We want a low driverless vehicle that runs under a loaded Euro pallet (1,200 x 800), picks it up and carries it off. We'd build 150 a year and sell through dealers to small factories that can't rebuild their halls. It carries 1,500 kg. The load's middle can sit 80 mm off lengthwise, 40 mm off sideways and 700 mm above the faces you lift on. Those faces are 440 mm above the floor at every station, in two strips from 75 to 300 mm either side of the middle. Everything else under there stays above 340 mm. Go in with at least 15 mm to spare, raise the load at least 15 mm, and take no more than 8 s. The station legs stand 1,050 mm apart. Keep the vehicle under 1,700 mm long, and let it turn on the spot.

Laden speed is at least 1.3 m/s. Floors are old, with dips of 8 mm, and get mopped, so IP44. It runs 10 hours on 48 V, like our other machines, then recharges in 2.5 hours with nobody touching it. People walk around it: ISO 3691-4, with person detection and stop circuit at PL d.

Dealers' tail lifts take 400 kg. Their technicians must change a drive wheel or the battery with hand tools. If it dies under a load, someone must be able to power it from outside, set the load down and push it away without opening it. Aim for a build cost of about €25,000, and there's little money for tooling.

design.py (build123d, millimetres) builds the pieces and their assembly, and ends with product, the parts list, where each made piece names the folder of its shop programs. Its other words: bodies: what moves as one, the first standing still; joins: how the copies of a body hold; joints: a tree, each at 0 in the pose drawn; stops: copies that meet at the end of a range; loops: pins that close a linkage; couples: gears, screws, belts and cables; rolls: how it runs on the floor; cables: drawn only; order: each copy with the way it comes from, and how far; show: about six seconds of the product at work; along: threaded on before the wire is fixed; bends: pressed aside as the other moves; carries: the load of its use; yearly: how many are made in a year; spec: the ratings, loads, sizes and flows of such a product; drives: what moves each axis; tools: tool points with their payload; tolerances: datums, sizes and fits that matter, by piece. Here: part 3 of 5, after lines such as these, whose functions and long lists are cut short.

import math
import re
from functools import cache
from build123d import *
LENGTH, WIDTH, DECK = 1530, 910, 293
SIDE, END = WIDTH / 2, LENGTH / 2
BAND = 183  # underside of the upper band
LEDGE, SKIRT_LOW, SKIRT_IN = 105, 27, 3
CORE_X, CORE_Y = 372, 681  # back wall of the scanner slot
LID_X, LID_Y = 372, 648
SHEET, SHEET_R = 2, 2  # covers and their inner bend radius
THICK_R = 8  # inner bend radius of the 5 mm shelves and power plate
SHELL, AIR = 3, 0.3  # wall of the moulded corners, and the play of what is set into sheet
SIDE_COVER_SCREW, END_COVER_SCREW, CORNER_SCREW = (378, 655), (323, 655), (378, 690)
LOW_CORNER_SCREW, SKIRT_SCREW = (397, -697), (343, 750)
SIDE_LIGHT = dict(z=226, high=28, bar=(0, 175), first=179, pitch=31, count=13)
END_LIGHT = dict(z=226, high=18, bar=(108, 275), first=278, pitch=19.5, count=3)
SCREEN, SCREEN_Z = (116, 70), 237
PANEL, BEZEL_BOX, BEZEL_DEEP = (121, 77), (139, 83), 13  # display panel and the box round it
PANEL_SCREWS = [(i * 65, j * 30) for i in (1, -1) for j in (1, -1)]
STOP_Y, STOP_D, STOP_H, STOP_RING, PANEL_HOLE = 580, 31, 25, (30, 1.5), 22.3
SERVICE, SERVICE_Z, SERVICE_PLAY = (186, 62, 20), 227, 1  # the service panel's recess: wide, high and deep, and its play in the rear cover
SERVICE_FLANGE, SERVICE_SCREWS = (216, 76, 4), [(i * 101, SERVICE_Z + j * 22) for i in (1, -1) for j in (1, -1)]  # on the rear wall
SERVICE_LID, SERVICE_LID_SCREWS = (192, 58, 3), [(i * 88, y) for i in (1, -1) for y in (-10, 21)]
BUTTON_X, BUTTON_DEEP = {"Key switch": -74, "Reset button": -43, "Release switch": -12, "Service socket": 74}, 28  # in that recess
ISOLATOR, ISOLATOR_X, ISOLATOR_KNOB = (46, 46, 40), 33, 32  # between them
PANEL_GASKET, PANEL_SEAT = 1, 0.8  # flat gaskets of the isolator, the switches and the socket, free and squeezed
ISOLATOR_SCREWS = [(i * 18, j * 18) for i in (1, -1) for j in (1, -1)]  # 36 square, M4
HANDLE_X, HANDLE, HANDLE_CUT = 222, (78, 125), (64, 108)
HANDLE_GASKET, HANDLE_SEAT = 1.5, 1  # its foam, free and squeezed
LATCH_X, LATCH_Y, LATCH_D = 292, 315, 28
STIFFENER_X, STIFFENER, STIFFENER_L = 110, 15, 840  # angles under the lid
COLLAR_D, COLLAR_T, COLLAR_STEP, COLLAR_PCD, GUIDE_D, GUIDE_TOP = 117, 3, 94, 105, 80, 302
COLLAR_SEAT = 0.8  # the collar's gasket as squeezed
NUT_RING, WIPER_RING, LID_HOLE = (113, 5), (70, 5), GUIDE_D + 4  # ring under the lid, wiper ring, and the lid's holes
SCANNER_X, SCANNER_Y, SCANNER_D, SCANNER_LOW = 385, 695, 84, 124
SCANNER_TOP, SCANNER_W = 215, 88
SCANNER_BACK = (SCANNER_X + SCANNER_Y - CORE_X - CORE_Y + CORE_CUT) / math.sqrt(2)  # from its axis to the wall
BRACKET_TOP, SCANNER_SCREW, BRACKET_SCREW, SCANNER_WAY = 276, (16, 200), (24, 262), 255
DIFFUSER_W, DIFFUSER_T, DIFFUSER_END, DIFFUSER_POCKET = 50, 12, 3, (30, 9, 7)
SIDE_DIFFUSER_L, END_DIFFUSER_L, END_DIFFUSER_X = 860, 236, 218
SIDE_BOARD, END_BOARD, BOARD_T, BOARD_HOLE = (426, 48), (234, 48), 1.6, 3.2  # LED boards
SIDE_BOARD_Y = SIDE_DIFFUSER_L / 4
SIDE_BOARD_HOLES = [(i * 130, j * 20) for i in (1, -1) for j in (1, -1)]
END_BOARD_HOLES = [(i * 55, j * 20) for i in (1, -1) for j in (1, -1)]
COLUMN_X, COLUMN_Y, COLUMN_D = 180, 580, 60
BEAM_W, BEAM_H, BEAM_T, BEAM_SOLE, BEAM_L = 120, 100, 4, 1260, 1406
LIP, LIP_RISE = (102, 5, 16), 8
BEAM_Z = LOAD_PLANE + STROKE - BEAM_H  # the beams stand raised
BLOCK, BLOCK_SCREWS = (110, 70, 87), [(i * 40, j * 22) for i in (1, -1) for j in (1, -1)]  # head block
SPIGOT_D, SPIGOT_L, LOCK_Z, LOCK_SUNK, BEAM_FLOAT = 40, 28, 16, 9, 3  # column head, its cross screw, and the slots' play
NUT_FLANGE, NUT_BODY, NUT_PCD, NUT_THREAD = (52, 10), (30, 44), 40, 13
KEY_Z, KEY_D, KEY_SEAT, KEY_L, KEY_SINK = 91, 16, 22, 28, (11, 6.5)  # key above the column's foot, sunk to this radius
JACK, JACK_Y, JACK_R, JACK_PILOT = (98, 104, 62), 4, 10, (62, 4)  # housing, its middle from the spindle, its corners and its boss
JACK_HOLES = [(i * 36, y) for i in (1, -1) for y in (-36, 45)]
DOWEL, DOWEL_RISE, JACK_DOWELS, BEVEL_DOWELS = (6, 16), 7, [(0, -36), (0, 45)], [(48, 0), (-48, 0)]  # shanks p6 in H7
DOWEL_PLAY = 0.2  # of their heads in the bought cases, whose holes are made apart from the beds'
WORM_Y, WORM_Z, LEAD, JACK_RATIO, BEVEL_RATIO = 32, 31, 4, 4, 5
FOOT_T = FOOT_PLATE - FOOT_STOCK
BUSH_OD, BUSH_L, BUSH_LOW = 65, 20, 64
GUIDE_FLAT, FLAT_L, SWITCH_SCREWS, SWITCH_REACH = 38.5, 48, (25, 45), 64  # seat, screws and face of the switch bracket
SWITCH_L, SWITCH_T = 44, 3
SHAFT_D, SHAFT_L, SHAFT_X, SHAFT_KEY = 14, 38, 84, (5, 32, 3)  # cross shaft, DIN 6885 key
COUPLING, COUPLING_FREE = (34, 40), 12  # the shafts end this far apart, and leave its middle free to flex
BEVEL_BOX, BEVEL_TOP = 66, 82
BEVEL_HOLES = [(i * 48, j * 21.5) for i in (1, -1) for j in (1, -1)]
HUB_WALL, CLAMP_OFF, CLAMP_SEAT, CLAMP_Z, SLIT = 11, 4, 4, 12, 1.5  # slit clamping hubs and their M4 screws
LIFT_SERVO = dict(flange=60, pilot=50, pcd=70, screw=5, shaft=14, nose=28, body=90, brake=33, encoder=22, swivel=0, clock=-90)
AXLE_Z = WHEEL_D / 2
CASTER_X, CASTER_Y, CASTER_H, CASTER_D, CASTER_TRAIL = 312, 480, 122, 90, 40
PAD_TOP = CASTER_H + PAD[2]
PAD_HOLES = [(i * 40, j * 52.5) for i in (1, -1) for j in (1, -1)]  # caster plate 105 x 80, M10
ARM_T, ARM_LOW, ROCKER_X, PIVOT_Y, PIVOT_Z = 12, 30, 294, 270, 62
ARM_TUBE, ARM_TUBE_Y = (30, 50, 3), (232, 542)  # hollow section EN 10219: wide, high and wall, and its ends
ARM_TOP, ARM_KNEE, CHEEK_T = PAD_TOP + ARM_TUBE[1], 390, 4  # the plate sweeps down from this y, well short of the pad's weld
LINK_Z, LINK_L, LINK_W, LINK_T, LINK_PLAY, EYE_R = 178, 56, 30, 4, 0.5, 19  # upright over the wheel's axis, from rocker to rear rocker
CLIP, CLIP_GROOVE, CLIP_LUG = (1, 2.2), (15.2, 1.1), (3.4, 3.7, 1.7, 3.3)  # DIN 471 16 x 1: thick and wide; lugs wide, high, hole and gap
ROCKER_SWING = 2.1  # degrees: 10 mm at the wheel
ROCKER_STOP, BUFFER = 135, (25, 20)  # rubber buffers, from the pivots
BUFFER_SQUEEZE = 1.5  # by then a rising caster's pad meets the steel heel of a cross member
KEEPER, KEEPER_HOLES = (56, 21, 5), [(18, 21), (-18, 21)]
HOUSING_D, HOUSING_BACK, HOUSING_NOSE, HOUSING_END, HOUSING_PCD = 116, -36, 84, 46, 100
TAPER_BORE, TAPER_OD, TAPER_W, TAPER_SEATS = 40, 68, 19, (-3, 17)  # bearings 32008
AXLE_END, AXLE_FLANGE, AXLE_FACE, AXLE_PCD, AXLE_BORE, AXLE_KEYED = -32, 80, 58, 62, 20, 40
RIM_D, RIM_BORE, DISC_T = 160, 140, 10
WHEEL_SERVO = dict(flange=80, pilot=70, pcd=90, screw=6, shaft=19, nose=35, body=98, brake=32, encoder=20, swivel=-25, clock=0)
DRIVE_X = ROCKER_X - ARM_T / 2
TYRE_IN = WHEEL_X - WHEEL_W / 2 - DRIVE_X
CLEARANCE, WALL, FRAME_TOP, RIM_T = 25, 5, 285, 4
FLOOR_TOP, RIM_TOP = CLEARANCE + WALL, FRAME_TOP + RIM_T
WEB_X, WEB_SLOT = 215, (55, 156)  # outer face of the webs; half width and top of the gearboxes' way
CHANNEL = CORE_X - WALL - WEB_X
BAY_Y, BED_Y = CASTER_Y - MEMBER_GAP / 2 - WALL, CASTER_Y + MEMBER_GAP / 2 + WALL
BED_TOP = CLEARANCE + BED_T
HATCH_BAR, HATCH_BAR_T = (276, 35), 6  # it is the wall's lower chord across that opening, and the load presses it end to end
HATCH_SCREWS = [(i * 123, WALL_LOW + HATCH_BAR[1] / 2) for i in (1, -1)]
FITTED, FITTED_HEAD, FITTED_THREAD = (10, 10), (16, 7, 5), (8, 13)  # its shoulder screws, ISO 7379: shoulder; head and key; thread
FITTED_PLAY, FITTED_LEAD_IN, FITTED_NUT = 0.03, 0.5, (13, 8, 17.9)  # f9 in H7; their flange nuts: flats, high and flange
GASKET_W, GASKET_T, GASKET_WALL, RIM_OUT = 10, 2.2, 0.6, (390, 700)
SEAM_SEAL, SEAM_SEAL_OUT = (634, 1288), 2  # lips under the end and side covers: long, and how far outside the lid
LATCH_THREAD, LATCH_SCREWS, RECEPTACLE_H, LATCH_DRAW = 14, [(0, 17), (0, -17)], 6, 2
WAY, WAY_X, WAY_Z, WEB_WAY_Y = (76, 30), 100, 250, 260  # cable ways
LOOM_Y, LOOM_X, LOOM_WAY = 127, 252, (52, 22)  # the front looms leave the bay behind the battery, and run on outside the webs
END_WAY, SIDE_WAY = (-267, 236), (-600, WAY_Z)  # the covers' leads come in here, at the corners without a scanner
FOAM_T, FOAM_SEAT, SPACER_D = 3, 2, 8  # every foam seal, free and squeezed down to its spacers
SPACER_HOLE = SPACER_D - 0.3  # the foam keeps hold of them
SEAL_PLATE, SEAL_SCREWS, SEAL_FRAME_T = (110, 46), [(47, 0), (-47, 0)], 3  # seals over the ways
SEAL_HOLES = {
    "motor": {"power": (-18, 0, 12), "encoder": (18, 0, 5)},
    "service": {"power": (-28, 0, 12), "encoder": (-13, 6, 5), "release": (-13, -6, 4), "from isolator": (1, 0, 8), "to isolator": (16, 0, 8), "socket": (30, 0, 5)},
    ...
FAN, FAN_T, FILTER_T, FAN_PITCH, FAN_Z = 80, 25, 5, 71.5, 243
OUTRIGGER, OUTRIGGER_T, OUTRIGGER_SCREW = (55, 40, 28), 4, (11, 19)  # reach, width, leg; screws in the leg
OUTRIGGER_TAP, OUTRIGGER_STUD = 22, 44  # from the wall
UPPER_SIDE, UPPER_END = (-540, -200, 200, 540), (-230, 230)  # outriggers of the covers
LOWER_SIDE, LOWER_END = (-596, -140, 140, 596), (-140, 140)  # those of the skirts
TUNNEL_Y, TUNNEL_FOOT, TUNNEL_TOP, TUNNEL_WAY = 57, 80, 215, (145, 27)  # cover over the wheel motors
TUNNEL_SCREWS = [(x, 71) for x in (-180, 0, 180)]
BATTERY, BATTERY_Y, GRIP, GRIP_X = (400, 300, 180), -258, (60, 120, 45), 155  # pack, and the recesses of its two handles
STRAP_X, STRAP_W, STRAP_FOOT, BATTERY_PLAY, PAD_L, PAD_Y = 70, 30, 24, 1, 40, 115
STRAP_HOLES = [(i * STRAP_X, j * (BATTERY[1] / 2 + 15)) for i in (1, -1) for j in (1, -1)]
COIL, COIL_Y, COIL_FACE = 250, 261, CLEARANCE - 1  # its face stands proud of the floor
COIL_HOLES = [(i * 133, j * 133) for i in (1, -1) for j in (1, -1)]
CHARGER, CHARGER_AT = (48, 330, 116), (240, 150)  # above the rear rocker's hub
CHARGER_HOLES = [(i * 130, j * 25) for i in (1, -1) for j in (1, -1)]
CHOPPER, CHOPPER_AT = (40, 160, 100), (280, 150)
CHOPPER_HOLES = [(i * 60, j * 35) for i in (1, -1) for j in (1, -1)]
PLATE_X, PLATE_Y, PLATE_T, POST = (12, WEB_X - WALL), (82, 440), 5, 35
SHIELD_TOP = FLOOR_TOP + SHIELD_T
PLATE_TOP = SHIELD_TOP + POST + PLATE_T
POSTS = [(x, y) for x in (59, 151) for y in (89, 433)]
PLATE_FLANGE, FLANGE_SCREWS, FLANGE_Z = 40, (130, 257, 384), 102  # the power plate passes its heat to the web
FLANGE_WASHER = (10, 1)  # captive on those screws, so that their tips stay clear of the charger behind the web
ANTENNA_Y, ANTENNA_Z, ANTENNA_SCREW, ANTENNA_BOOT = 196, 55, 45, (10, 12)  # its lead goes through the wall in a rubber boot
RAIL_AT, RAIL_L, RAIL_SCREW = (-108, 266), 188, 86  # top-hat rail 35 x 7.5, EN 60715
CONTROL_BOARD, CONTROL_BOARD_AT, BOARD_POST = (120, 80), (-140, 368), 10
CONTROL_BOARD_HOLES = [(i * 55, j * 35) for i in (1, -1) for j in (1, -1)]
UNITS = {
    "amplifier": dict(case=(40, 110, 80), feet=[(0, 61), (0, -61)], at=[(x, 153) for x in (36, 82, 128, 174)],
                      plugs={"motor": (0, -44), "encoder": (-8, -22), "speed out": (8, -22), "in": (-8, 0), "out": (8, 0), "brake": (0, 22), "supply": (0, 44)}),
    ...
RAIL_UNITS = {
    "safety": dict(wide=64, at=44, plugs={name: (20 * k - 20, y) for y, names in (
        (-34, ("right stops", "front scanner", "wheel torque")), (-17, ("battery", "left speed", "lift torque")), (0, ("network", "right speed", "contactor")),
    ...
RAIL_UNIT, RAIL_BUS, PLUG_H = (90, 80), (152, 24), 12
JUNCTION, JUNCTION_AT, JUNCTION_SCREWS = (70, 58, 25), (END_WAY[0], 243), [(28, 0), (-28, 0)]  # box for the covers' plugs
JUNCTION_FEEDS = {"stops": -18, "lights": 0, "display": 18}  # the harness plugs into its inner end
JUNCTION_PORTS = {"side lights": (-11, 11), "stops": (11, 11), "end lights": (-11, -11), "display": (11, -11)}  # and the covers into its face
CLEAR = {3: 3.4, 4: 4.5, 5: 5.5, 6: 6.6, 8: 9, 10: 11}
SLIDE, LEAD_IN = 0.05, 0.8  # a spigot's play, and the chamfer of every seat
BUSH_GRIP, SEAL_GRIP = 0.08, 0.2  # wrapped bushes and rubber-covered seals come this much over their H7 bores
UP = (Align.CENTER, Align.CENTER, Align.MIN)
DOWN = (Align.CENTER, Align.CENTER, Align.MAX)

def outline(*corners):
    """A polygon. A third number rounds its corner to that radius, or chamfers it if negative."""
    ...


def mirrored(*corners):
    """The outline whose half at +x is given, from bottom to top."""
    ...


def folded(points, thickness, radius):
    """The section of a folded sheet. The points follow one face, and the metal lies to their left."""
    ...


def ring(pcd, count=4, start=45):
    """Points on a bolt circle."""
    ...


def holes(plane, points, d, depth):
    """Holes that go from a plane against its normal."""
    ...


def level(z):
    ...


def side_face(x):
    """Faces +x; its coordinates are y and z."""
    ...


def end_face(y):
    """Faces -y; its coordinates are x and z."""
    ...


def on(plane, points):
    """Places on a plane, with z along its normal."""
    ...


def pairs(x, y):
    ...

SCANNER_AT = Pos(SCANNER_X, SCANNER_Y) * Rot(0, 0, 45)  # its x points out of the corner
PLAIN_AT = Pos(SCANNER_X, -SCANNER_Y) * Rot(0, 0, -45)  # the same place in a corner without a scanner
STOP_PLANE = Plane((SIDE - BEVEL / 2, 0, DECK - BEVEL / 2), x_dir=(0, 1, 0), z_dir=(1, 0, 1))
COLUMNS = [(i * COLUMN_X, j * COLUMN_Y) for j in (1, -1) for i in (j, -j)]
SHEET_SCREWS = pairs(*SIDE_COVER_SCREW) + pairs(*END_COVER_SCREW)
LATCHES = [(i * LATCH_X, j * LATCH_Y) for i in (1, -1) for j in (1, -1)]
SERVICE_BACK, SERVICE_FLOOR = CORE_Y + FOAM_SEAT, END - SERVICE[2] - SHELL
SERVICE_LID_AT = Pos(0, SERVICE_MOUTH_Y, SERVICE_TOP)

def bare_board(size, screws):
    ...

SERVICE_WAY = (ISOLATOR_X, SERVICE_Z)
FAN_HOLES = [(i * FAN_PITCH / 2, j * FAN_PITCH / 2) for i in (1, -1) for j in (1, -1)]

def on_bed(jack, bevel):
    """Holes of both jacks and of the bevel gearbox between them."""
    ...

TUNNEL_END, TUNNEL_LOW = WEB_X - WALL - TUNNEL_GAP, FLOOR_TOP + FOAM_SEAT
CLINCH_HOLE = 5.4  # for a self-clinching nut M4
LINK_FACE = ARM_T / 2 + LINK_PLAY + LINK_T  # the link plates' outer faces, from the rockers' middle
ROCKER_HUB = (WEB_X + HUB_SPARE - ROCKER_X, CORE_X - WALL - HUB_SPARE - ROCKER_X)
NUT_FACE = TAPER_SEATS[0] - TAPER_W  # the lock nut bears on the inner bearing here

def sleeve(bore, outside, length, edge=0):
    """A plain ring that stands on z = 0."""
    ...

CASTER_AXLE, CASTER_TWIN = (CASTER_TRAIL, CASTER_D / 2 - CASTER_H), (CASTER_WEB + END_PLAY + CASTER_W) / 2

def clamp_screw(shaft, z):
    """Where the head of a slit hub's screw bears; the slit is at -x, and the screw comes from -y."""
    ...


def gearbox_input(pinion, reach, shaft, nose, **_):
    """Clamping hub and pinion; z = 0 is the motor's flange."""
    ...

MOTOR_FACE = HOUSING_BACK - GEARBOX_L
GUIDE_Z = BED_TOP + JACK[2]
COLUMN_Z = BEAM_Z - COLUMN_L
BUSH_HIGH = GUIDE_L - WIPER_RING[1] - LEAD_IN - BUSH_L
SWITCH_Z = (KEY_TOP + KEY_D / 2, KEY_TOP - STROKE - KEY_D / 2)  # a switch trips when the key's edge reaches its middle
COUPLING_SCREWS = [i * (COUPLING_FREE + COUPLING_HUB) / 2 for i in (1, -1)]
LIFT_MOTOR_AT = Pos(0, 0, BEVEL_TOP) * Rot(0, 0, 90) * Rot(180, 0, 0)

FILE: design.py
def make_bevel_input():
    return gearbox_input(10, BEVEL_TOP - WORM_Z - 16.5, **LIFT_SERVO)


def make_dowel():
    """Its shank is pressed into the bed; the couplings take up the play of its head."""
    (d, long), head = DOWEL, (DOWEL[0] - DOWEL_PLAY) / 2
    with BuildPart() as dowel:
        with BuildSketch(Plane.XZ):
            add(outline((0, 0), (d / 2, 0, -d / 10), (d / 2, long - DOWEL_RISE - 1), (head, long - DOWEL_RISE), (head, long, -d / 10), (0, long)))
        revolve(axis=Axis.Z)
    return dowel.part


def make_guide_bush():
    return sleeve(COLUMN_D, BUSH_OD + BUSH_GRIP, BUSH_L, 0.6)


def make_wiper_ring():
    outside, high, rod = (WIPER_RING[0] + SEAL_GRIP) / 2, WIPER_RING[1], COLUMN_D / 2
    with BuildPart() as wiper:
        with BuildSketch(Plane.XZ):
            Polygon((rod + 1, 0), (outside, 0), (outside, high), (rod + 2, high), (rod - 0.3, high + 1.5), (rod - 0.3, high), align=None)
        revolve(axis=Axis.Z)
    return wiper.part


def make_column_key():
    """Sunk in the column, so that a stalled jack loads it and not its screw; z = 0 is its seat, and the switches sense its outer end."""
    bore, r = CLEAR[6] / 2, (KEY_D - SLIDE) / 2
    with BuildPart() as key:
        with BuildSketch(Plane.XZ):
            add(outline((bore, 0), (r, 0, -0.5), (r, KEY_L, -0.5), (KEY_SINK[0] / 2, KEY_L), (KEY_SINK[0] / 2, KEY_L - KEY_SINK[1]), (bore, KEY_L - KEY_SINK[1])))
        revolve(axis=Axis.Z)
    return key.part


def make_limit_switch():
    """Inductive, M12; its face is at z = 0."""
    with BuildPart() as switch:
        Cylinder(6, 36, align=UP)
        Cylinder(4.5, SWITCH_L, align=UP)
    return switch.part


def hexagon_nut(size, flats, high):
    with BuildPart() as nut:
        with BuildSketch():
            RegularPolygon(flats / 2, 6, major_radius=False)
            Circle(size / 2, mode=Mode.SUBTRACT)
        extrude(amount=high)
    return nut.part


# ================================================================ fittings on the covers
LATCH_PIN = FRAME_TOP - DECK - RECEPTACLE_H - 1.25  # the cross pin lies under the receptacle


def keyhole():
    """The stud's way, with its cross pin a quarter turn from locked."""
    with BuildSketch() as way:
        Circle(3.3)
        Rectangle(3, 11.6)
    return way.sketch


def make_latch_cup():
    with BuildPart() as cup:
        Cylinder(LATCH_D / 2, 4.5, align=UP)
        chamfer(cup.edges().sort_by(Axis.Z)[-1], 2.5)
        Cylinder(LATCH_THREAD / 2, SHEET + 4, align=DOWN)
        extrude(keyhole(), amount=6, both=True, mode=Mode.SUBTRACT)
        holes(level(4.5), [(0, 0)], 16, 3.5)
    return cup.part


def make_latch_stud():
    with BuildPart() as stud:
        with Locations((0, 0, 1)):
            Cylinder(7.5, 1, align=UP)
            Box(7, 7, 3.4, align=UP)  # square for the key
            Cylinder(3.2, 3.5 - LATCH_PIN, align=DOWN)
        with Locations((0, 0, LATCH_PIN)):
            Cylinder(1.25, 11, rotation=(0, 90, 0))
    return stud.part


def make_latch_receptacle():
    with BuildPart() as receptacle:
        with BuildSketch():
            SlotCenterPoint((0, 0), LATCH_SCREWS[0], 24)
        extrude(amount=-2)
        Cylinder(7.5, RECEPTACLE_H, align=DOWN)
        extrude(keyhole(), amount=-RECEPTACLE_H, mode=Mode.SUBTRACT)
        with BuildSketch(Plane.XZ):  # the cam that the cross pin climbs as it turns, and that draws the lid down
            Polygon((-4.5, -RECEPTACLE_H), (4.5, -RECEPTACLE_H), (1.5, LATCH_DRAW - RECEPTACLE_H), (-1.5, LATCH_DRAW - RECEPTACLE_H), align=None)
        extrude(amount=7.5, both=True, mode=Mode.SUBTRACT)
        holes(Plane.XY, LATCH_SCREWS, CLEAR[4], 2)
    return receptacle.part


def make_handle_gasket():
    with BuildPart() as gasket:
        with BuildSketch():
            RectangleRounded(HANDLE[0] - 5, HANDLE[1] - 5, 4)
            RectangleRounded(*HANDLE_CUT, 4, mode=Mode.SUBTRACT)
        extrude(amount=HANDLE_GASKET)
    return gasket.part


def make_handle():
    wide, long = HANDLE
    with BuildPart() as handle:
        with BuildSketch(level(HANDLE_SEAT)):
            with BuildLine():
                ThreePointArc((wide / 2 - 2, -long / 2), (wide / 2 + 3, 0), (wide / 2 - 2, long / 2))
                Line((wide / 2 - 2, long / 2), (2 - wide / 2, long / 2))
                ThreePointArc((2 - wide / 2, long / 2), (-wide / 2 - 3, 0), (2 - wide / 2, -long / 2))
                Line((2 - wide / 2, -long / 2), (wide / 2 - 2, -long / 2))
            make_face()
        extrude(amount=4 - HANDLE_SEAT)
        chamfer(handle.edges().group_by(Axis.Z)[-1], 2)
        with BuildSketch(level(HANDLE_SEAT)):
            RectangleRounded(HANDLE_CUT[0] - 0.4, HANDLE_CUT[1] - 0.4, 4)
        extrude(amount=-28 - HANDLE_SEAT)
        with BuildSketch(Plane.XZ):  # barbs under the lid
            add(mirrored((HANDLE_CUT[0] / 2 - 0.3, -8), (HANDLE_CUT[0] / 2 + 0.5, -SHEET - 0.05)))
        extrude(amount=12, both=True)
        with BuildSketch():
            RectangleRounded(HANDLE_CUT[0] - 4, HANDLE_CUT[1] - 4, 3)
        extrude(amount=-26, mode=Mode.SUBTRACT)
        with BuildSketch(level(4)):  # the mouth leaves a grip along the outer side
            with Locations((-6, 0)):
                RectangleRounded(HANDLE_CUT[0] - 16, HANDLE_CUT[1] - 4, 3)
        extrude(amount=-4, mode=Mode.SUBTRACT)
    return handle.part


def lip_section(root, way):
    """A thin lip, drawn nearly as the sheet above lays it down; it leans from its root the way given."""
    wide, wall = GASKET_W, GASKET_WALL
    corners = [(0, 0), (wide, 0), (wide, wall), (2, wall), (wide - 1, GASKET_T - wall), (wide - 1, GASKET_T), (0, wall + 0.2)]
    return outline(*[(root + way * u, z) for u, z in corners][::way])


def make_lid_gasket():
    """It takes some 20 N a metre, so the lid's own weight shuts it."""
    with BuildPart() as gasket:
        with BuildLine() as rim:
            Polyline((LID_X, 0), (LID_X, LID_Y), (-LID_X, LID_Y), (-LID_X, -LID_Y), (LID_X, -LID_Y), close=True)
        with BuildSketch(Plane.XZ):
            add(lip_section(LID_X - GASKET_W, 1))
        sweep(path=rim.wire(), transition=Transition.RIGHT)
    return gasket.part


def make_seam_seal(length):
    """The same lip under a cover, leaning the way that this slides on; the lid's edge is at x = 0.

    With the lid's lip it makes a gutter under the seam, which drains at the corners, away from lights, display and service panel.
    """
    with BuildPart() as seal:
        with BuildSketch(Plane.XZ):
            add(lip_section(SEAM_SEAL_OUT + GASKET_W, -1))
        extrude(amount=length / 2, both=True)
    return seal.part


def make_stop_collar():
    with BuildPart() as collar:
        with BuildSketch(Plane.XZ):
            Polygon((0, -13), (11, -13), (11, STOP_RING[1]), (14.5, STOP_RING[1]), (14.5, 6), (11.5, 11), (9.1, 11), (9.1, 2), (0, 2), align=None)
        revolve(axis=Axis.Z)
    return collar.part


def make_stop_head():
    with BuildPart() as head:
        with BuildSketch(Plane.XZ):
            add(outline((0, 6), (9, 6), (9, 15), (13, 15, 1), (STOP_D / 2, STOP_H - 1, 2.5), (0, STOP_H)))
        revolve(axis=Axis.Z)
        with BuildSketch(level(STOP_H)):  # twist to release
            for start in (0, 120, 240):
                SlotArc(CenterArc((0, 0), 9, start, 75), 1.2)
            with PolarLocations(9, 3):
                RegularPolygon(2.2, 3, rotation=-90)
        extrude(amount=-1.2, mode=Mode.SUBTRACT)
    return head.part


CONTACT_PLUGS = [(19, 0, -33), (-19, 0, -33)]


def make_contact_block():
    with BuildPart() as block:
        with Locations((0, 0, -13)):
            Box(28, 24, 6, align=DOWN)
            with GridLocations(0, 10, 1, 2):
                Box(2 * CONTACT_PLUGS[0][0], 9.7, 28, align=DOWN)
            Box(2 * CONTACT_PLUGS[0][0], 2, 24, align=DOWN)
    return block.part


def make_button_nut():
    with BuildPart() as nut:
        add(sleeve(22, 28, 6))
        with PolarLocations(14, 8):
            Cylinder(1.2, 6, align=UP, mode=Mode.SUBTRACT)
    return nut.part


def make_reset_button():
    with BuildPart() as button:
        Cylinder(14.5, 3, align=UP)
        Cylinder(9, 4, align=UP)
        Cylinder(11, 13, align=DOWN)
        Cylinder(10, BUTTON_DEEP, align=DOWN)
    return button.part


def make_key_switch():
    with BuildPart() as switch:
        add(make_reset_button())
        with Locations((0, 0, 4)):
            Box(2, 9, 8, align=DOWN, mode=Mode.SUBTRACT)
    return switch.part


def make_service_socket():
    with BuildPart() as socket:
        add(make_reset_button())
        Cylinder(13, 14, align=UP)  # its screw cap
        with PolarLocations(13.5, 12):
            with Locations((0, 0, 4)):
                Cylinder(1.2, 10, align=UP, mode=Mode.SUBTRACT)
    return socket.part


ISOLATOR_STUDS = {"in": (12, 0), "out": (-12, 0)}


def make_isolator():
    """Its case lies behind the panel, from z = 0 down; the knob takes a padlock."""
    with BuildPart() as isolator:
        Box(*ISOLATOR, align=DOWN)
        fillet(isolator.edges().filter_by(Axis.Z), 3)
        Cylinder(ISOLATOR_KNOB / 2, SHELL + 4, align=UP)
        Box(8, ISOLATOR_KNOB - 2, SHELL + 18, align=UP)
        holes(side_face(4), [(8, SHELL + 11)], 7, 8)
        holes(Plane.XY, ISOLATOR_SCREWS, 4, 9)
        plugs(ISOLATOR_STUDS.values(), -ISOLATOR[2] - PLUG_H, 16)
    return isolator.part

def make_isolator_gasket():
    with BuildPart() as gasket:
        with BuildSketch():
            RectangleRounded(*ISOLATOR[:2], 3)
            Circle(ISOLATOR_KNOB / 2, mode=Mode.SUBTRACT)
        extrude(amount=PANEL_GASKET)
        holes(level(PANEL_GASKET), ISOLATOR_SCREWS, 4, PANEL_GASKET)
    return gasket.part


def make_screen():
    """The glass faces +z, and the case's ears lie at z = 0."""
    with BuildPart() as screen:
        Box(*PANEL, BEZEL_DEEP + 1, align=UP)
    return screen.part


DISPLAY_PLUG = (-45, 0, -12)


def make_display_case():
    with BuildPart() as case:
        Box(BEZEL_BOX[0], 70, 2, align=DOWN)
        Box(90, 60, 22, align=DOWN)
        holes(Plane.XY, PANEL_SCREWS, 3.2, 2)
    return case.part


SCANNER_PLUGS = {"safety": (0, 3), "network": (-22, -3)}


def make_scanner():
    with BuildPart() as scanner:
        with BuildSketch(level(BAND)):
            Circle(SCANNER_W / 2)
            Rectangle(SCANNER_BACK - SHEET, SCANNER_W, align=(Align.MAX, Align.CENTER))
        extrude(amount=SCANNER_TOP - BAND)
        with Locations((0, 0, BAND)):
            Cylinder(SCANNER_D / 2 + 1, BAND - SCANNER_LOW - 40, align=DOWN)
        plugs(SCANNER_PLUGS.values(), SCANNER_TOP)
        holes(-side_face(SHEET - SCANNER_BACK), pairs(SCANNER_SCREW[0], -SCANNER_SCREW[1]), 5, 10)
    return scanner.part


def make_scanner_hood():
    with BuildPart() as hood:
        with BuildSketch(Plane.XZ):
            add(outline((0, SCANNER_LOW), (SCANNER_D / 2 - 10, SCANNER_LOW, 4), (SCANNER_D / 2 - 1, SCANNER_LOW + 28),
                        (SCANNER_D / 2, SCANNER_LOW + 40), (0, SCANNER_LOW + 40)))
        revolve(axis=Axis.Z)
    return hood.part


def make_antenna():
    with BuildPart() as antenna:
        with BuildSketch():
            SlotCenterToCenter(2 * ANTENNA_SCREW, 18)
        extrude(amount=3)
        Box(2 * ANTENNA_SCREW - 18, 26, 20, align=UP)
        Cylinder(ANTENNA_BOOT[0] / 2, ANTENNA_BOOT[1], align=DOWN)
        holes(level(3), pairs(ANTENNA_SCREW, 0), CLEAR[4], 3)
    return antenna.part


# ================================================================ battery and controls
def make_battery_tray():
    half = BATTERY[0] / 2 + BATTERY_PLAY + SHEET
    with BuildPart() as tray:
        with BuildSketch(Plane.XZ):
            add(folded([(-half, 30), (-half, 0), (half, 0), (half, 30)], SHEET, SHEET_R))
        extrude(amount=BATTERY[1] / 2 + STRAP_FOOT, both=True)
        holes(level(SHEET), STRAP_HOLES, CLEAR[4], SHEET)
    return tray.part


def make_battery_strap():
    half, high, tip = BATTERY[1] / 2 + BATTERY_PLAY, BATTERY[2] + FOAM_SEAT, BATTERY[1] / 2 + STRAP_FOOT
    with BuildPart() as strap:
        with BuildSketch(Plane.YZ):
            add(folded([(-tip, 0), (-half, 0), (-half, high), (half, high), (half, 0), (tip, 0)], SHEET, SHEET_R))
        extrude(amount=STRAP_W / 2, both=True)
        holes(level(SHEET), [(0, y) for _, y in STRAP_HOLES[:2]], CLEAR[4], SHEET)
    return strap.part


def make_battery_pad():
    with BuildPart() as pad:
        Box(STRAP_W, PAD_L, FOAM_T, align=DOWN)
    return pad.part


BATTERY_PLUGS = {"plus": (170, 120), "minus": (110, 120), "charge": (20, 120), "data": (-150, 120), "enable": (-110, 120)}


def plugs(points, z, d=13):
    """Keyed plugs in their sockets."""
    with Locations(*[(*point, z) for point in points]):
        Cylinder(d / 2, PLUG_H, align=UP)
        Box(d / 2 + 1, 2.5, PLUG_H / 2, align=(Align.MIN, Align.CENTER, Align.MIN))


def make_battery():
    with BuildPart() as battery:
        Box(*BATTERY, align=UP)
        fillet(battery.edges(), 5)
        plugs(BATTERY_PLUGS.values(), BATTERY[2], 20)
        with BuildSketch(level(BATTERY[2])):
            with Locations(*pairs(GRIP_X, 0)):
                RectangleRounded(*GRIP[:2], 10)
        extrude(amount=-GRIP[2], mode=Mode.SUBTRACT)
        with Locations(*[(x, y, BATTERY[2] - 8) for x, y in pairs(GRIP_X, 0)]):  # a handle across each recess
            Cylinder(7, GRIP[1], rotation=(90, 0, 0))
    return battery.part


COIL_PLUG, COIL_TOP = (0, -10), 15


def make_coil_gasket():
    with BuildPart() as gasket:
        with BuildSketch():
            RectangleRounded(COIL + 32, COIL + 32, 8)
            RectangleRounded(COIL + 1, COIL + 1, 20, mode=Mode.SUBTRACT)
        extrude(amount=FOAM_T)
        holes(level(FOAM_T), COIL_HOLES, SPACER_HOLE, FOAM_T)
    return gasket.part


def make_charging_coil():
    """Its flange lies on the gasket at z = 0, and its plastic face looks through the shield."""
    drop = SHIELD_TOP + FOAM_SEAT - COIL_FACE
    with BuildPart() as coil:
        with BuildSketch(level(-drop)):
            RectangleRounded(COIL, COIL, 20)
        extrude(amount=drop + COIL_TOP)
        with BuildSketch():
            RectangleRounded(COIL + 30, COIL + 30, 8)
        extrude(amount=3)
        holes(level(3), COIL_HOLES, CLEAR[4], 3)
        plugs([COIL_PLUG], COIL_TOP, 18)
    return coil.part


CHARGER_PLUGS = {name: (CHARGER[0] - 12, WEB_WAY_Y + SEAL_HOLES["charger"][name][0] - CHARGER_AT[0]) for name in ("coil", "supply", "data")}
CHOPPER_PLUG = (CHOPPER[0] - 10, CHOPPER_AT[0] - WEB_WAY_Y - SEAL_HOLES["antenna"]["chopper"][0])


def finned_case(size, screws, sockets):
    """Its back lies on a web at x = 0, outside the bay."""
    thick, long, high = size
    with BuildPart() as case:
        Box(thick, long, high, align=(Align.MIN, Align.CENTER, Align.CENTER))
        with Locations((thick, 0, 0)):
            with GridLocations(0, 10, 1, long // 10 - 1):
                Box(10, 3, high, align=(Align.MIN, Align.CENTER, Align.CENTER))
        plugs(sockets, high / 2, 18)
        holes(-side_face(0), screws, 6, 12)
    return case.part


def make_charger():
    return finned_case(CHARGER, CHARGER_HOLES, CHARGER_PLUGS.values())


def make_chopper():
    return finned_case(CHOPPER, CHOPPER_HOLES, [CHOPPER_PLUG])


def unit_screws(*names):
    return [(x + dx, y + dy) for name in names for x, y in UNITS[name]["at"] for dx, dy in UNITS[name]["feet"]]


POWER_SCREWS = unit_screws("amplifier", "fuse", "releaser", "contactor", "busbar", "converter")
CONTROL_SCREWS = unit_screws("computer", "gyro", "sounder")
RAIL_SCREWS = [(RAIL_AT[0] + i * RAIL_SCREW, RAIL_AT[1]) for i in (1, -1)]
BOARD_POSTS = [(CONTROL_BOARD_AT[0] + x, CONTROL_BOARD_AT[1] + y) for x, y in CONTROL_BOARD_HOLES]


def make_power_plate():
    """Its top is at z = 0."""
    with BuildPart() as plate:
        with BuildSketch(end_face(PLATE_Y[1])):
            add(folded([(PLATE_X[0], -PLATE_T), (PLATE_X[1], -PLATE_T), (PLATE_X[1], PLATE_FLANGE)], PLATE_T, THICK_R))
        extrude(amount=PLATE_Y[1] - PLATE_Y[0])
        holes(Plane.XY, POSTS, CLEAR[5], PLATE_T)
        holes(Plane.XY, POWER_SCREWS, 4, PLATE_T)
        holes(side_face(PLATE_X[1]), [(y, FLANGE_Z - PLATE_TOP) for y in FLANGE_SCREWS], CLEAR[5], PLATE_T)
    return plate.part


def make_control_plate():
    with BuildPart() as plate:
        with BuildSketch():
            with Locations((-PLATE_X[0], PLATE_Y[0])):
                RectangleRounded(PLATE_X[1] - PLATE_X[0] - 4, PLATE_Y[1] - PLATE_Y[0], 5, align=(Align.MAX, Align.MIN))
        extrude(amount=-PLATE_T)
        holes(Plane.XY, [(-x, y) for x, y in POSTS], CLEAR[5], PLATE_T)
        holes(Plane.XY, CONTROL_SCREWS + RAIL_SCREWS, 4, PLATE_T)
        holes(Plane.XY, BOARD_POSTS, 3, PLATE_T)
    return plate.part


def make_control_board():
    return bare_board(CONTROL_BOARD, CONTROL_BOARD_HOLES)


def cased_unit(name, fins=0):
    """A bought unit: case, feet, plugs and cooling fins."""
    unit = UNITS[name]
    wide, long, high = unit["case"]
    with BuildPart() as case:
        Box(wide, long, high, align=UP)
        fillet(case.edges().filter_by(Axis.Z), 3)
        with BuildSketch():
            SlotCenterPoint((0, 0), unit["feet"][0], 12)
        extrude(amount=3)
        holes(level(3), unit["feet"], CLEAR[4], 3)
        if fins:
            with Locations(*[(i * wide / 2, 0, 8) for i in (1, -1)]):
                with GridLocations(0, (long - 16) / (fins - 1), 1, fins):
                    Box(10, 5, high - 8, align=UP, mode=Mode.SUBTRACT)
        for use, at in unit["plugs"].items():
            plugs([at], high, 18 if use == "motor" else 13)
    return case.part


def make_junction():
    """Its back lies on a bed member at z = 0."""
    wide, high, deep = JUNCTION
    with BuildPart() as box:
        Box(wide, high, deep, align=UP)
        fillet(box.edges().filter_by(Axis.Z), 3)
        plugs(JUNCTION_PORTS.values(), deep)
        with Locations(*on(side_face(wide / 2), [(y, deep / 2) for y in JUNCTION_FEEDS.values()])):
            plugs([(0, 0)], 0)
        holes(level(deep), JUNCTION_SCREWS, CLEAR[4], deep)
    return box.part


def make_rail():
    with BuildPart() as rail:
        with BuildSketch(Plane.YZ):
            add(mirrored((13.5, 0), (13.5, 6.5), (17.5, 6.5), (17.5, 7.5), (12.5, 7.5), (12.5, 1)))
        extrude(amount=RAIL_L / 2, both=True)
        holes(level(1), pairs(RAIL_SCREW, 0), CLEAR[4], 1)
    return rail.part


def make_rail_bus():
    """It lies in the rail, and carries 24 V and data to the contacts under each module."""
    with BuildPart() as bus:
        with Locations((0, 0, 1)):
            Box(*RAIL_BUS, 6.5, align=UP)
    return bus.part


def rail_unit(name):
    unit = RAIL_UNITS[name]
    long, high = RAIL_UNIT
    with BuildPart() as case:
        with BuildSketch(Plane.YZ):  # its foot clips round the rail's lips
            add(mirrored((17.5, 7.5), (17.5, 6.5), (16, 6.5), (16, 3), (long / 2, 3), (long / 2, high, -3)))
        extrude(amount=unit["wide"] / 2, both=True)
        plugs(unit["plugs"].values(), high, 11)
    return case.part


FAN_LEAD = (0, -FAN / 2, FAN_T / 2)


def make_fan_filter():
    """It clings to the outside of the bay, and is pulled off by hand to be washed."""
    with BuildPart() as mat:
        with BuildSketch():
            RectangleRounded(FAN, FAN, 4)
        extrude(amount=FILTER_T)
        holes(level(FILTER_T), [(0, 0)], FAN - 4, 2)  # the mat lies sunk in its frame
    return mat.part


def make_fan():
    """It blows toward its struts, at z = 0."""
    with BuildPart() as fan:
        with BuildSketch():
            RectangleRounded(FAN, FAN, 4)
            Circle(FAN / 2 - 2, mode=Mode.SUBTRACT)
        extrude(amount=FAN_T)
        Cylinder(17, FAN_T - 2, align=UP)
        Box(FAN - 2, 4, 3, align=UP)
        Box(4, FAN - 2, 3, align=UP)
        with Locations(*[Rot(0, 0, 360 * k / 7) * Pos(25, 0, 14) * Rot(40, 0, 0) for k in range(7)]):
            Box(21, 20, 1.2)  # blades, drawn at rest
        holes(level(FAN_T), FAN_HOLES, CLEAR[4], FAN_T)
    return fan.part


# ================================================================ screws: the head bears at z = 0
def screw(size, length, head, high, key, crown):
    with BuildPart() as part:
        with BuildSketch(Plane.XZ):
            add(outline((0, -length), (size / 2, -length, -0.1 * size), (size / 2, 0), (head / 2, 0), *crown, (0, high)))
        revolve(axis=Axis.Z)
        with BuildSketch(level(high)):
            RegularPolygon(key / 2, 6, major_radius=False)
        extrude(amount=-0.55 * high, mode=Mode.SUBTRACT)
    return part.part


@cache
def make_cap_screw(size, length):
    head, key = {3: (5.5, 2.5), 4: (7, 3), 5: (8.5, 4), 6: (10, 5), 8: (13, 6), 10: (16, 8)}[size]
    return screw(size, length, head, size, key, [(head / 2, size, -0.1 * size)])


@cache
def make_button_screw(size, length):
    head, high, key = {3: (5.7, 1.65, 2), 4: (7.6, 2.2, 2.5), 5: (9.5, 2.75, 3), 6: (10.5, 3.3, 4), 8: (14, 4.4, 5)}[size]
    return screw(size, length, head, high, key, [(head / 2, 0.15 * high), (0.42 * head, 0.6 * high), (0.62 * key, high)])


def make_washer_screw(size, length):
    """A button head with its captive washer, whose underside bears at z = 0."""
    d, thick = FLANGE_WASHER
    with BuildPart() as part:
        with Locations((0, 0, thick)):
            add(make_button_screw(size, length))
        Cylinder(d / 2, thick, align=UP)
    return part.part


def make_shoulder_screw():
    (d, long), (head, high, key), (size, thread) = FITTED, FITTED_HEAD, FITTED_THREAD
    with BuildPart() as part:
        add(screw(size, long + thread, head, high, key, [(head / 2, high, -0.1 * size)]))
        Cylinder((d - FITTED_PLAY) / 2, long, align=DOWN)
    return part.part


@cache
def make_flush_screw(length):
    """M3, ISO 10642; z = 0 is the top of its head."""
    with BuildPart() as part:
        with BuildSketch(Plane.XZ):
            Polygon((0, -length), (1.5, -length), (1.5, -1.86), (3.36, 0), (0, 0), align=None)
        revolve(axis=Axis.Z)
        with BuildSketch():
            RegularPolygon(1, 6, major_radius=False)
        extrude(amount=-1.1, mode=Mode.SUBTRACT)
    return part.part


def make_tapping_screw():
    with BuildPart() as part:
        with BuildSketch(Plane.XZ):
            add(outline((0, -9.5), (0.3, -9.5), (1.45, -7.2), (1.45, 0), (2.75, 0), (2.75, 2.4, 1), (0, 2.4)))
        revolve(axis=Axis.Z)
    return part.part


def make_stud():
    with BuildPart() as stud:
        Cylinder(2.5, 12, align=UP)
        chamfer(stud.edges().sort_by(Axis.Z)[-1], 0.6)
    return stud.part


def make_flange_nut(size=5, flats=8, high=5, flange=11.8):
    with BuildPart() as nut:
        add(hexagon_nut(size, flats, high))
        add(sleeve(size, flange, 1))
    return nut.part


def standoff(size, flats, high, stud):
    with BuildPart() as post:
        with BuildSketch():
            RegularPolygon(flats / 2, 6, major_radius=False)
        extrude(amount=high)
        Cylinder(size / 2, stud, align=DOWN)
        holes(level(high), [(0, 0)], size, 2 * size + 1)
    return post.part


def make_insert():
    with BuildPart() as insert:
        Cylinder(2, 6, align=DOWN)
        Hole(1.5)
    return insert.part


def make_clinch_nut():
    with BuildPart() as nut:
        Cylinder(3.95, 2, align=UP)
        Cylinder(CLINCH_HOLE / 2, 0.9, align=DOWN)
        Hole(2)
    return nut.part


# ================================================================ where the copies stand
HERE, FRONT, FLIP = Location(), Rot(0, 0, 180), Rot(180, 0, 0)


def both(places):
    """On the right side or rear end, then half a turn on."""
    return [turn * place for turn in (HERE, FRONT) for place in places]


def behind(plane, points):
    """The same places, with z against its normal."""
    return [place * FLIP for place in on(plane, points)]


def each(places, offsets):
    return [place * offset for place in places for offset in offsets]


DRIVES = both([Pos(DRIVE_X, 0, AXLE_Z) * Rot(0, 90, 0)])
WHEEL_MOTORS = each(DRIVES, [Pos(0, 0, MOTOR_FACE)])
ROCKERS = [(i, j) for j in (-1, 1) for i in (1, -1)]  # right and left at the front, then at the rear
CASTERS = [(i * CASTER_X, j * CASTER_Y) for i, j in ROCKERS]
ROCKER_HUBS = [Pos(i * ROCKER_X, j * PIVOT_Y, PIVOT_Z) * Rot(0, i * 90, 0) for i, j in ROCKERS]
PINS = [Plane((i * CORE_X, j * PIVOT_Y, PIVOT_Z), x_dir=(0, i, 0), z_dir=(i, 0, 0)).location for i, j in ROCKERS]
TUBE_X = ROCKER_X + (ARM_T + ARM_TUBE[0]) / 2
LINKS = [Plane((i * ROCKER_X, 0, LINK_Z), x_dir=(0, 0, 1), z_dir=(i, 0, 0)).location for i in (1, -1)]
LINK_EYES = each(LINKS, [HERE, Pos(LINK_L, 0)])
ROCKER_GAP = round((ROCKER_STOP + BUFFER[0] / 2) * math.sin(math.radians(ROCKER_SWING)), 1)
BRIDGES = [Pos(i * (WEB_X + CHANNEL / 2), j * ROCKER_STOP - PIVOT_Y, ARM_TOP + ROCKER_GAP + BUFFER[1] - BUFFER_SQUEEZE * (j < 0)) for i in (1, -1) for j in (1, -1)]
JACKS = both(on(level(BED_TOP), pairs(COLUMN_X, COLUMN_Y)))
OUTWARD = both([Pos(COLUMN_X, COLUMN_Y), Pos(-COLUMN_X, COLUMN_Y) * FRONT])  # the columns' axes, with x to the nearer side
BEVELS = both([Pos(0, COLUMN_Y + WORM_Y, BED_TOP)])
ACROSS = Pos(0, 0, WORM_Z) * Rot(0, -90, 0) * Rot(0, 0, 90)  # with the couplings' screws on top
LIFT_MOTORS = each(BEVELS, [LIFT_MOTOR_AT])
COUPLINGS = each(BEVELS, [Pos(i * (SHAFT_X + j * (SHAFT_L + COUPLING_FREE) / 2), 0) * ACROSS for i in (1, -1) for j in (-1, 1)])
SWITCH_GUIDES = each(OUTWARD[::2], [Pos(0, 0, GUIDE_Z)])
LIMIT_SWITCHES = each(SWITCH_GUIDES, on(side_face(SWITCH_REACH - 12), [(0, z) for z in SWITCH_Z]))
SCANNERS = both([SCANNER_AT])
STOPS = both(on(STOP_PLANE, pairs(STOP_Y, 0)))
BUTTONS = {name: behind(end_face(END - SERVICE[2] + PANEL_SEAT), [(x, SERVICE_Z)]) for name, x in BUTTON_X.items()}
ISOLATORS = behind(end_face(SERVICE_FLOOR - PANEL_SEAT), [(ISOLATOR_X, SERVICE_Z)])
HATCHES = both([side_face(CORE_X).location])
DISPLAY = FRONT * behind(end_face(END - BEZEL_DEEP), [(0, SCREEN_Z)])[0]
BOARD_BACK = SHEET + DIFFUSER_T + BOARD_T
SIDE_BOARDS = both(on(side_face(SIDE - BOARD_BACK), pairs(SIDE_BOARD_Y, SIDE_LIGHT["z"])))
END_BOARDS = both(behind(end_face(END - BOARD_BACK), pairs(END_DIFFUSER_X, END_LIGHT["z"])))
ANTENNAS = on(side_face(CORE_X), [(ANTENNA_Y, ANTENNA_Z)]) + behind(side_face(-CORE_X), [(ANTENNA_Y, ANTENNA_Z)])
VENTS = both(on(end_face(BAY_Y), [(0, FAN_Z)]))
FANS = [VENTS[0], VENTS[1] * Pos(0, 0, FAN_T) * Rot(0, 180, 0)]  # the front one is turned over: both blow toward the rear
JUNCTIONS = both([Plane((JUNCTION_AT[0], BED_Y, JUNCTION_AT[1]), x_dir=(1, 0, 0), z_dir=(0, 1, 0)).location])
TUNNEL_SEALS = both([Pos(*TUNNEL_WAY, TUNNEL_TOP) * FRONT])
SEALS = {
    "Service seal": on(end_face(BAY_Y), [(WAY_X, WAY_Z)]),
    "Motor seal": behind(side_face(WEB_X - WALL), [(LOOM_Y, WAY_Z)]) + TUNNEL_SEALS,
    "Signal seal": on(end_face(BAY_Y), [(-WAY_X, WAY_Z)]) + on(side_face(WALL - WEB_X), [(LOOM_Y, WAY_Z)]),
    "Charger seal": behind(side_face(WEB_X - WALL), [(WEB_WAY_Y, WAY_Z)]),
    "Antenna seal": on(side_face(WALL - WEB_X), [(WEB_WAY_Y, WAY_Z)]),
    "Panel seal": behind(end_face(CORE_Y), [SERVICE_WAY]),
}
ALL_SEALS = [place for places in SEALS.values() for place in places]
FLUSH = 0.04  # a countersunk head lies this far under its face
OUTRIGGERS = {
    "cover side": both([Pos(CORE_X, y, BAND + SHEET) * FLIP for y in UPPER_SIDE]),
    "cover end": both([Pos(x, CORE_Y, BAND + SHEET) * Rot(0, 0, 90) * FLIP for x in UPPER_END]),
    "skirt side": both([Pos(CORE_X, y, LEDGE - SHEET) for y in LOWER_SIDE]),
    "skirt end": both([Pos(x, CORE_Y, LEDGE - SHEET) * Rot(0, 0, 90) for x in LOWER_END]),
}
LEG_SCREWS = on(side_face(OUTRIGGER_T), pairs(OUTRIGGER_SCREW[0], -OUTRIGGER_SCREW[1]))
PLATES = level(PLATE_TOP)
BATTERY_AT, COIL_AT = Pos(0, BATTERY_Y, FLOOR_TOP + SHEET), Pos(0, COIL_Y, SHIELD_TOP + FOAM_SEAT)
CHARGER_PLACE, CHOPPER_PLACE = Pos(WEB_X, *CHARGER_AT), Pos(-WEB_X, *CHOPPER_AT) * FRONT

PLACES = {
    # frame
    "Side wall": both([HERE]),
    "Rear wall": [HERE],
    "Front wall": [FRONT],
    "Rear member": [Pos(0, BAY_Y + WALL / 2)],
    "Front member": [FRONT * Pos(0, BAY_Y + WALL / 2)],
    "Bed member": both([Pos(0, BED_Y - WALL / 2)]),
    "Right web": [Pos(WEB_X - WALL / 2, 0)],
    "Left web": [Pos(WALL / 2 - WEB_X, 0)],
    "Front floor": [Pos(0, 0, FLOOR_TOP)],
    "Rear floor": [Pos(0, 0, FLOOR_TOP)],
    "Jack bed": both([Pos(0, 0, BED_TOP)]),
    "Stop bridge": BRIDGES,
    "Side rim": both([Pos(0, 0, FRAME_TOP)]),
    "End rim": both([Pos(0, 0, FRAME_TOP)]),
    "Scanner shelf": SCANNERS,
    "Plain shelf": both([PLAIN_AT]),
    "Tunnel half": both([HERE]),
    "Tunnel gasket": both([HERE]),
    "Tunnel spacer": both(on(level(FLOOR_TOP), TUNNEL_SCREWS)),
    "Tunnel screw": both(on(level(TUNNEL_LOW + SHEET), TUNNEL_SCREWS)),
    "Tunnel nut": each(TUNNEL_SEALS, behind(level(-SHEET), SEAL_SCREWS)),
    **SEALS,
    "Seal spacer": each(ALL_SEALS, on(Plane.XY, SEAL_SCREWS)),
    "Seal frame": each(ALL_SEALS, [Pos(0, 0, FOAM_SEAT)]),
    "Seal screw": each(ALL_SEALS, on(level(FOAM_SEAT + SEAL_FRAME_T), SEAL_SCREWS)),
    "Edge guard": both(behind(end_face(BED_Y), pairs(WAY_X, WAY_Z))) + both(behind(end_face(CORE_Y), [END_WAY])) + both(on(side_face(CORE_X), [SIDE_WAY])),
    "Loom guard": on(end_face(-BAY_Y - WALL), pairs(LOOM_X, WAY_Z)),
    "Wheel hatch": HATCHES,
    "Hatch bar": HATCHES,
    "Hatch screw": each(HATCHES, on(level(HATCH_BAR_T), HATCH_SCREWS)),
    "Hatch nut": each(HATCHES, behind(level(-WALL), HATCH_SCREWS)),
    "Bay gasket": [HERE],
    "Grommet": each(SCANNERS, on(side_face(-SCANNER_BACK), [(0, SCANNER_WAY)])),
    "Outrigger": [place for places in OUTRIGGERS.values() for place in places],
    "Outrigger screw": [place for places in OUTRIGGERS.values() for place in each(places, LEG_SCREWS)],
    # suspension
    "Rocker": on(Plane.XY, pairs(ROCKER_X, 0)),
    "Rear rocker": on(Plane.XY, pairs(ROCKER_X, 0)),
    "Rocker tube": [Pos(i * TUBE_X, j * sum(ARM_TUBE_Y) / 2, ARM_TOP - ARM_TUBE[1] / 2) for i, j in ROCKERS],
    "Rocker cheek": [Pos(i * (TUBE_X + (ARM_TUBE[0] + CHEEK_T) / 2), 0) * (HERE if j > 0 else FRONT) for i, j in ROCKERS],
    "Rocker hub": ROCKER_HUBS,
    "Rocker bush": each(ROCKER_HUBS, [Pos(0, 0, ROCKER_HUB[1]), Pos(0, 0, ROCKER_HUB[0]) * FLIP]),
    "Rocker pin": PINS,
    "Link plate": each(LINKS, [Pos(0, 0, LINK_FACE - LINK_T), Pos(0, 0, -LINK_FACE)]),
    "Link bush": each(LINK_EYES, [Pos(0, 0, -ARM_T / 2)]),
    "Link pin": LINK_EYES,
    "Circlip": each(LINK_EYES, [Pos(0, 0, -LINK_FACE - (CLIP_GROOVE[1] + CLIP[0]) / 2)]),
    "Keeper": PINS,
    "Keeper screw": each(PINS, on(level(KEEPER[2]), KEEPER_HOLES)),
    "Buffer": BRIDGES,
    "Caster pad": on(level(CASTER_H), CASTERS),
    "Caster plate": on(level(CASTER_H), CASTERS),
    "Caster fork": on(level(CASTER_H), CASTERS),
    "Caster wheel": each(on(level(CASTER_H), CASTERS), [Pos(i * CASTER_TWIN, *CASTER_AXLE) for i in (1, -1)]),
    "Caster screw": each(on(level(PAD_TOP), CASTERS), on(Plane.XY, PAD_HOLES)),
    "Caster nut": each(on(level(CASTER_H), CASTERS), behind(level(-8), PAD_HOLES)),
    # wheel drives
    "Bearing housing": DRIVES,
    "Housing screw": each(DRIVES, on(level(ARM_T), ring(HOUSING_PCD))),
    "Bearing cup": each(DRIVES, [Pos(0, 0, TAPER_SEATS[1]), Pos(0, 0, TAPER_SEATS[0]) * FLIP]),
    "Bearing cone": each(DRIVES, [Pos(0, 0, TAPER_SEATS[1]), Pos(0, 0, TAPER_SEATS[0]) * FLIP]),
    "Axle seal": each(DRIVES, [Pos(0, 0, HOUSING_END - 0.5) * FLIP]),
    "Axle": DRIVES,
    "Axle cap": each(DRIVES, [Pos(0, 0, AXLE_FACE + DISC_T - 3)]),
    "Lock nut": each(DRIVES, [Pos(0, 0, NUT_FACE) * FLIP]),
    "Wheel centre": DRIVES,
    "Tyre": each(DRIVES, [Pos(0, 0, TYRE_IN)]),
    "Wheel screw": each(DRIVES, on(level(AXLE_FACE + DISC_T), ring(AXLE_PCD, 6, 0))),
    "Planetary case": DRIVES,
    "Planetary output": DRIVES,
    "Planetary input": WHEEL_MOTORS,
    "Planetary hub screw": each(WHEEL_MOTORS, [clamp_screw(WHEEL_SERVO["shaft"], CLAMP_Z)]),
    "Planetary screw": each(DRIVES, behind(level(HOUSING_BACK - 10), ring(HOUSING_PCD, start=0))),
    "Wheel stator": WHEEL_MOTORS,
    "Wheel rotor": WHEEL_MOTORS,
    "Wheel brake": WHEEL_MOTORS,
    "Wheel encoder": WHEEL_MOTORS,
    "Wheel motor screw": each(WHEEL_MOTORS, behind(level(-8), ring(WHEEL_SERVO["pcd"]))),
    # lift
    "Bevel case": BEVELS,
    "Bevel output": each(BEVELS, [ACROSS]),
    "Bevel input": LIFT_MOTORS,
    "Bevel hub screw": each(LIFT_MOTORS, [clamp_screw(LIFT_SERVO["shaft"], CLAMP_Z)]),
    "Bevel screw": each(BEVELS, on(level(10), BEVEL_HOLES)),
    "Lift stator": LIFT_MOTORS,
    "Lift rotor": LIFT_MOTORS,
    "Lift brake": LIFT_MOTORS,
    "Lift encoder": LIFT_MOTORS,
    "Lift motor screw": each(LIFT_MOTORS, behind(level(-8), ring(LIFT_SERVO["pcd"]))),
    "Cross shaft": each(BEVELS, [Pos(i * SHAFT_X, 0) * ACROSS for i in (1, -1)]),
    "Shaft key": each(BEVELS, [Pos(i * SHAFT_X, 0) * ACROSS for i in (1, -1)]),
    "Coupling": COUPLINGS,
    "Coupling screw": each(COUPLINGS, [clamp_screw(SHAFT_D, z) for z in COUPLING_SCREWS]),
    "Jack case": JACKS,
    "Jack worm": each(JACKS, [Pos(0, WORM_Y) * ACROSS]),
    "Jack spindle": JACKS,
    "Jack nut": each(OUTWARD, [Pos(0, 0, COLUMN_Z)]),
    "Nut screw": each(OUTWARD, behind(level(COLUMN_Z + 5.5), ring(NUT_PCD))),
    "Column": each(OUTWARD, [Pos(0, 0, COLUMN_Z)]),
    "Column key": each(OUTWARD, on(side_face(KEY_SEAT), [(0, COLUMN_Z + KEY_Z)])),
    "Key screw": each(OUTWARD, on(side_face(KEY_SEAT + KEY_L - KEY_SINK[1]), [(0, COLUMN_Z + KEY_Z)])),
    "Guide": each(OUTWARD, [Pos(0, 0, GUIDE_Z)]),
    "Guide foot": each(JACKS, [Pos(0, 0, JACK[2])]),
    "Guide bush": each(OUTWARD, [Pos(0, 0, GUIDE_Z + BUSH_LOW), Pos(0, 0, GUIDE_Z + BUSH_HIGH)]),
    "Wiper ring": on(level(GUIDE_TOP - WIPER_RING[1]), COLUMNS),
    "Jack screw": each(JACKS, on(level(JACK[2] + FOOT_T), JACK_HOLES)),
    "Dowel": both(on(level(BED_TOP + DOWEL_RISE - DOWEL[1]), on_bed(JACK_DOWELS, BEVEL_DOWELS))),
    "Switch bracket": SWITCH_GUIDES,
    "Switch bracket screw": each(SWITCH_GUIDES, on(side_face(GUIDE_FLAT + SWITCH_T), [(0, z) for z in SWITCH_SCREWS])),
    "Limit switch": LIMIT_SWITCHES,
    "Switch nut": each(LIMIT_SWITCHES, [Pos(0, 0, 8), Pos(0, 0, 12 + SWITCH_T)]),
    "Beam": on(level(BEAM_Z), pairs(COLUMN_X, 0)),
    "Beam sole": on(level(BEAM_Z), pairs(COLUMN_X, 0)),
    "Beam lip": each(on(level(BEAM_Z), pairs(COLUMN_X, 0)), both(behind(end_face(BEAM_L / 2), [(0, BEAM_H + LIP_RISE - LIP[2] / 2)]))),
    "Head block": each(on(level(BEAM_Z), pairs(COLUMN_X, 0)), both([Pos(0, COLUMN_Y, BEAM_T)])),
    "Block screw": each(on(level(BEAM_Z), pairs(COLUMN_X, 0)), both(each([Pos(0, COLUMN_Y)], behind(Plane.XY, BLOCK_SCREWS)))),

    "Lock screw": each(on(level(BEAM_Z), pairs(COLUMN_X, 0)), both(behind(end_face(COLUMN_Y + BLOCK[1] / 2 - LOCK_SUNK), [(0, LOCK_Z)]))),
    # covers
    "Side cover": both([HERE]),
    "Rear cover": [HERE],
    "Front cover": [FRONT],
    "Scanner corner": both([HERE]),
    "Plain corner": both([HERE]),
    "Deck screw": both(on(level(DECK - FLUSH), SHEET_SCREWS)),
    "Deck spacer": both(on(level(FRAME_TOP), SHEET_SCREWS)),
    "Corner screw": both(on(level(DECK - FLUSH), [CORNER_SCREW, (CORNER_SCREW[0], -CORNER_SCREW[1])])),
    "Cover screw": each(OUTRIGGERS["cover side"] + OUTRIGGERS["cover end"], [Pos(OUTRIGGER_TAP, 0, SHEET)]),
    "Side skirt": both([HERE]),
    "End skirt": both([HERE]),
    "Side stud": each(OUTRIGGERS["skirt side"], [Pos(OUTRIGGER_STUD, 0, SHEET) * FLIP]),
    "End stud": each(OUTRIGGERS["skirt end"], [Pos(OUTRIGGER_STUD, 0, SHEET) * FLIP]),
    "Skirt nut": each(OUTRIGGERS["skirt side"] + OUTRIGGERS["skirt end"], [Pos(OUTRIGGER_STUD, 0, -OUTRIGGER_T) * FLIP]),
    "Scanner bumper": both([HERE]),
    "Plain bumper": both([HERE]),
    "Bumper insert": both(on(level(LEDGE - SHEET), [SKIRT_SCREW])),
    "Skirt screw": both(on(level(LEDGE - FLUSH), [SKIRT_SCREW])),
    "Bumper screw": both(on(level(LEDGE - FLUSH), [LOW_CORNER_SCREW])),
    "Radio window": both([side_face(SIDE - SKIRT_IN).location]),
    "Lid": [Pos(0, 0, DECK)],
    "Lid gasket": [Pos(0, 0, RIM_TOP)],
    "End seam seal": both([Pos(0, LID_Y, RIM_TOP) * Rot(0, 0, 90)]),
    "Side seam seal": both([Pos(LID_X, 0, RIM_TOP)]),
    "Lid stiffener": both([Pos(STIFFENER_X, 0, DECK - SHEET) * Rot(-90, 0, 0)]),
    "Handle": both([Pos(HANDLE_X, 0, DECK)]),
    "Handle gasket": both([Pos(HANDLE_X, 0, DECK)]),
    "Latch cup": on(level(DECK), LATCHES),
    "Latch nut": behind(level(DECK - SHEET), LATCHES),
    "Latch stud": on(level(DECK), LATCHES),
    "Latch receptacle": on(level(FRAME_TOP), LATCHES),
    "Receptacle screw": each(on(level(FRAME_TOP), LATCHES), behind(level(-2), LATCH_SCREWS)),
    "Collar": on(level(DECK + COLLAR_SEAT), COLUMNS),
    "Collar gasket": on(level(DECK + (COLLAR_SEAT - 1) / 2), COLUMNS),
    "Collar screw": each(on(level(DECK + COLLAR_SEAT), COLUMNS), on(level(COLLAR_T - FLUSH), ring(COLLAR_PCD))),
    "Nut ring": on(level(DECK - SHEET), COLUMNS),
    # lights, display, buttons and sensors
    "Side diffuser": both(behind(side_face(SIDE - SHEET), [(0, SIDE_LIGHT["z"])])),
    "End diffuser": both(on(end_face(END - SHEET), pairs(END_DIFFUSER_X, END_LIGHT["z"]))),
    "Side light board": SIDE_BOARDS,
    "End light board": END_BOARDS,
    "Side light screw": each(SIDE_BOARDS, behind(Plane.XY, SIDE_BOARD_HOLES)),
    "End light screw": each(END_BOARDS, behind(Plane.XY, END_BOARD_HOLES)),
    "Bezel": [FRONT],
    "Screen": [DISPLAY],
    "Display case": [DISPLAY],
    "Display screw": each([DISPLAY], behind(level(-2), PANEL_SCREWS)),
    "Stop collar": STOPS,
    "Stop ring": STOPS,
    "Stop head": STOPS,
    "Stop nut": each(STOPS, [Pos(0, 0, -SHEET) * FLIP]),
    "Stop contacts": STOPS,
    "Service panel": [HERE],
    "Service gasket": [end_face(SERVICE_BACK + (FOAM_T - FOAM_SEAT) / 2).location],
    "Service screw": behind(end_face(SERVICE_BACK + SERVICE_FLANGE[2]), SERVICE_SCREWS),
    "Service lid": [SERVICE_LID_AT * Pos(0, 0, FOAM_SEAT)],
    "Service lid gasket": [SERVICE_LID_AT],
    "Service lid screw": each([SERVICE_LID_AT], on(level(FOAM_SEAT + SERVICE_LID[2]), SERVICE_LID_SCREWS)),
    **BUTTONS,
    "Button gasket": each([place for places in BUTTONS.values() for place in places], [Pos(0, 0, -(PANEL_GASKET + PANEL_SEAT) / 2)]),
    "Button nut": each([place for places in BUTTONS.values() for place in places], [Pos(0, 0, -PANEL_SEAT - SHELL) * FLIP]),
    "Isolator": ISOLATORS,
    "Isolator gasket": each(ISOLATORS, [Pos(0, 0, (PANEL_SEAT - PANEL_GASKET) / 2)]),
    "Isolator screw": each(ISOLATORS, on(level(PANEL_SEAT + SHELL), ISOLATOR_SCREWS)),
    "Scanner bracket": SCANNERS,
    "Scanner": SCANNERS,
    "Scanner hood": SCANNERS,
    "Scanner screw": each(SCANNERS, behind(side_face(-SCANNER_BACK), pairs(*SCANNER_SCREW))),
    "Bracket screw": each(SCANNERS, on(side_face(SHEET - SCANNER_BACK), pairs(*BRACKET_SCREW))),
    "Antenna": ANTENNAS,
    "Antenna screw": each(ANTENNAS, on(level(3), pairs(ANTENNA_SCREW, 0))),
    # supply and controls
    "Battery tray": [Pos(0, BATTERY_Y, FLOOR_TOP)],
    "Battery": [BATTERY_AT],
    "Battery strap": each([BATTERY_AT], on(Plane.XY, pairs(STRAP_X, 0))),
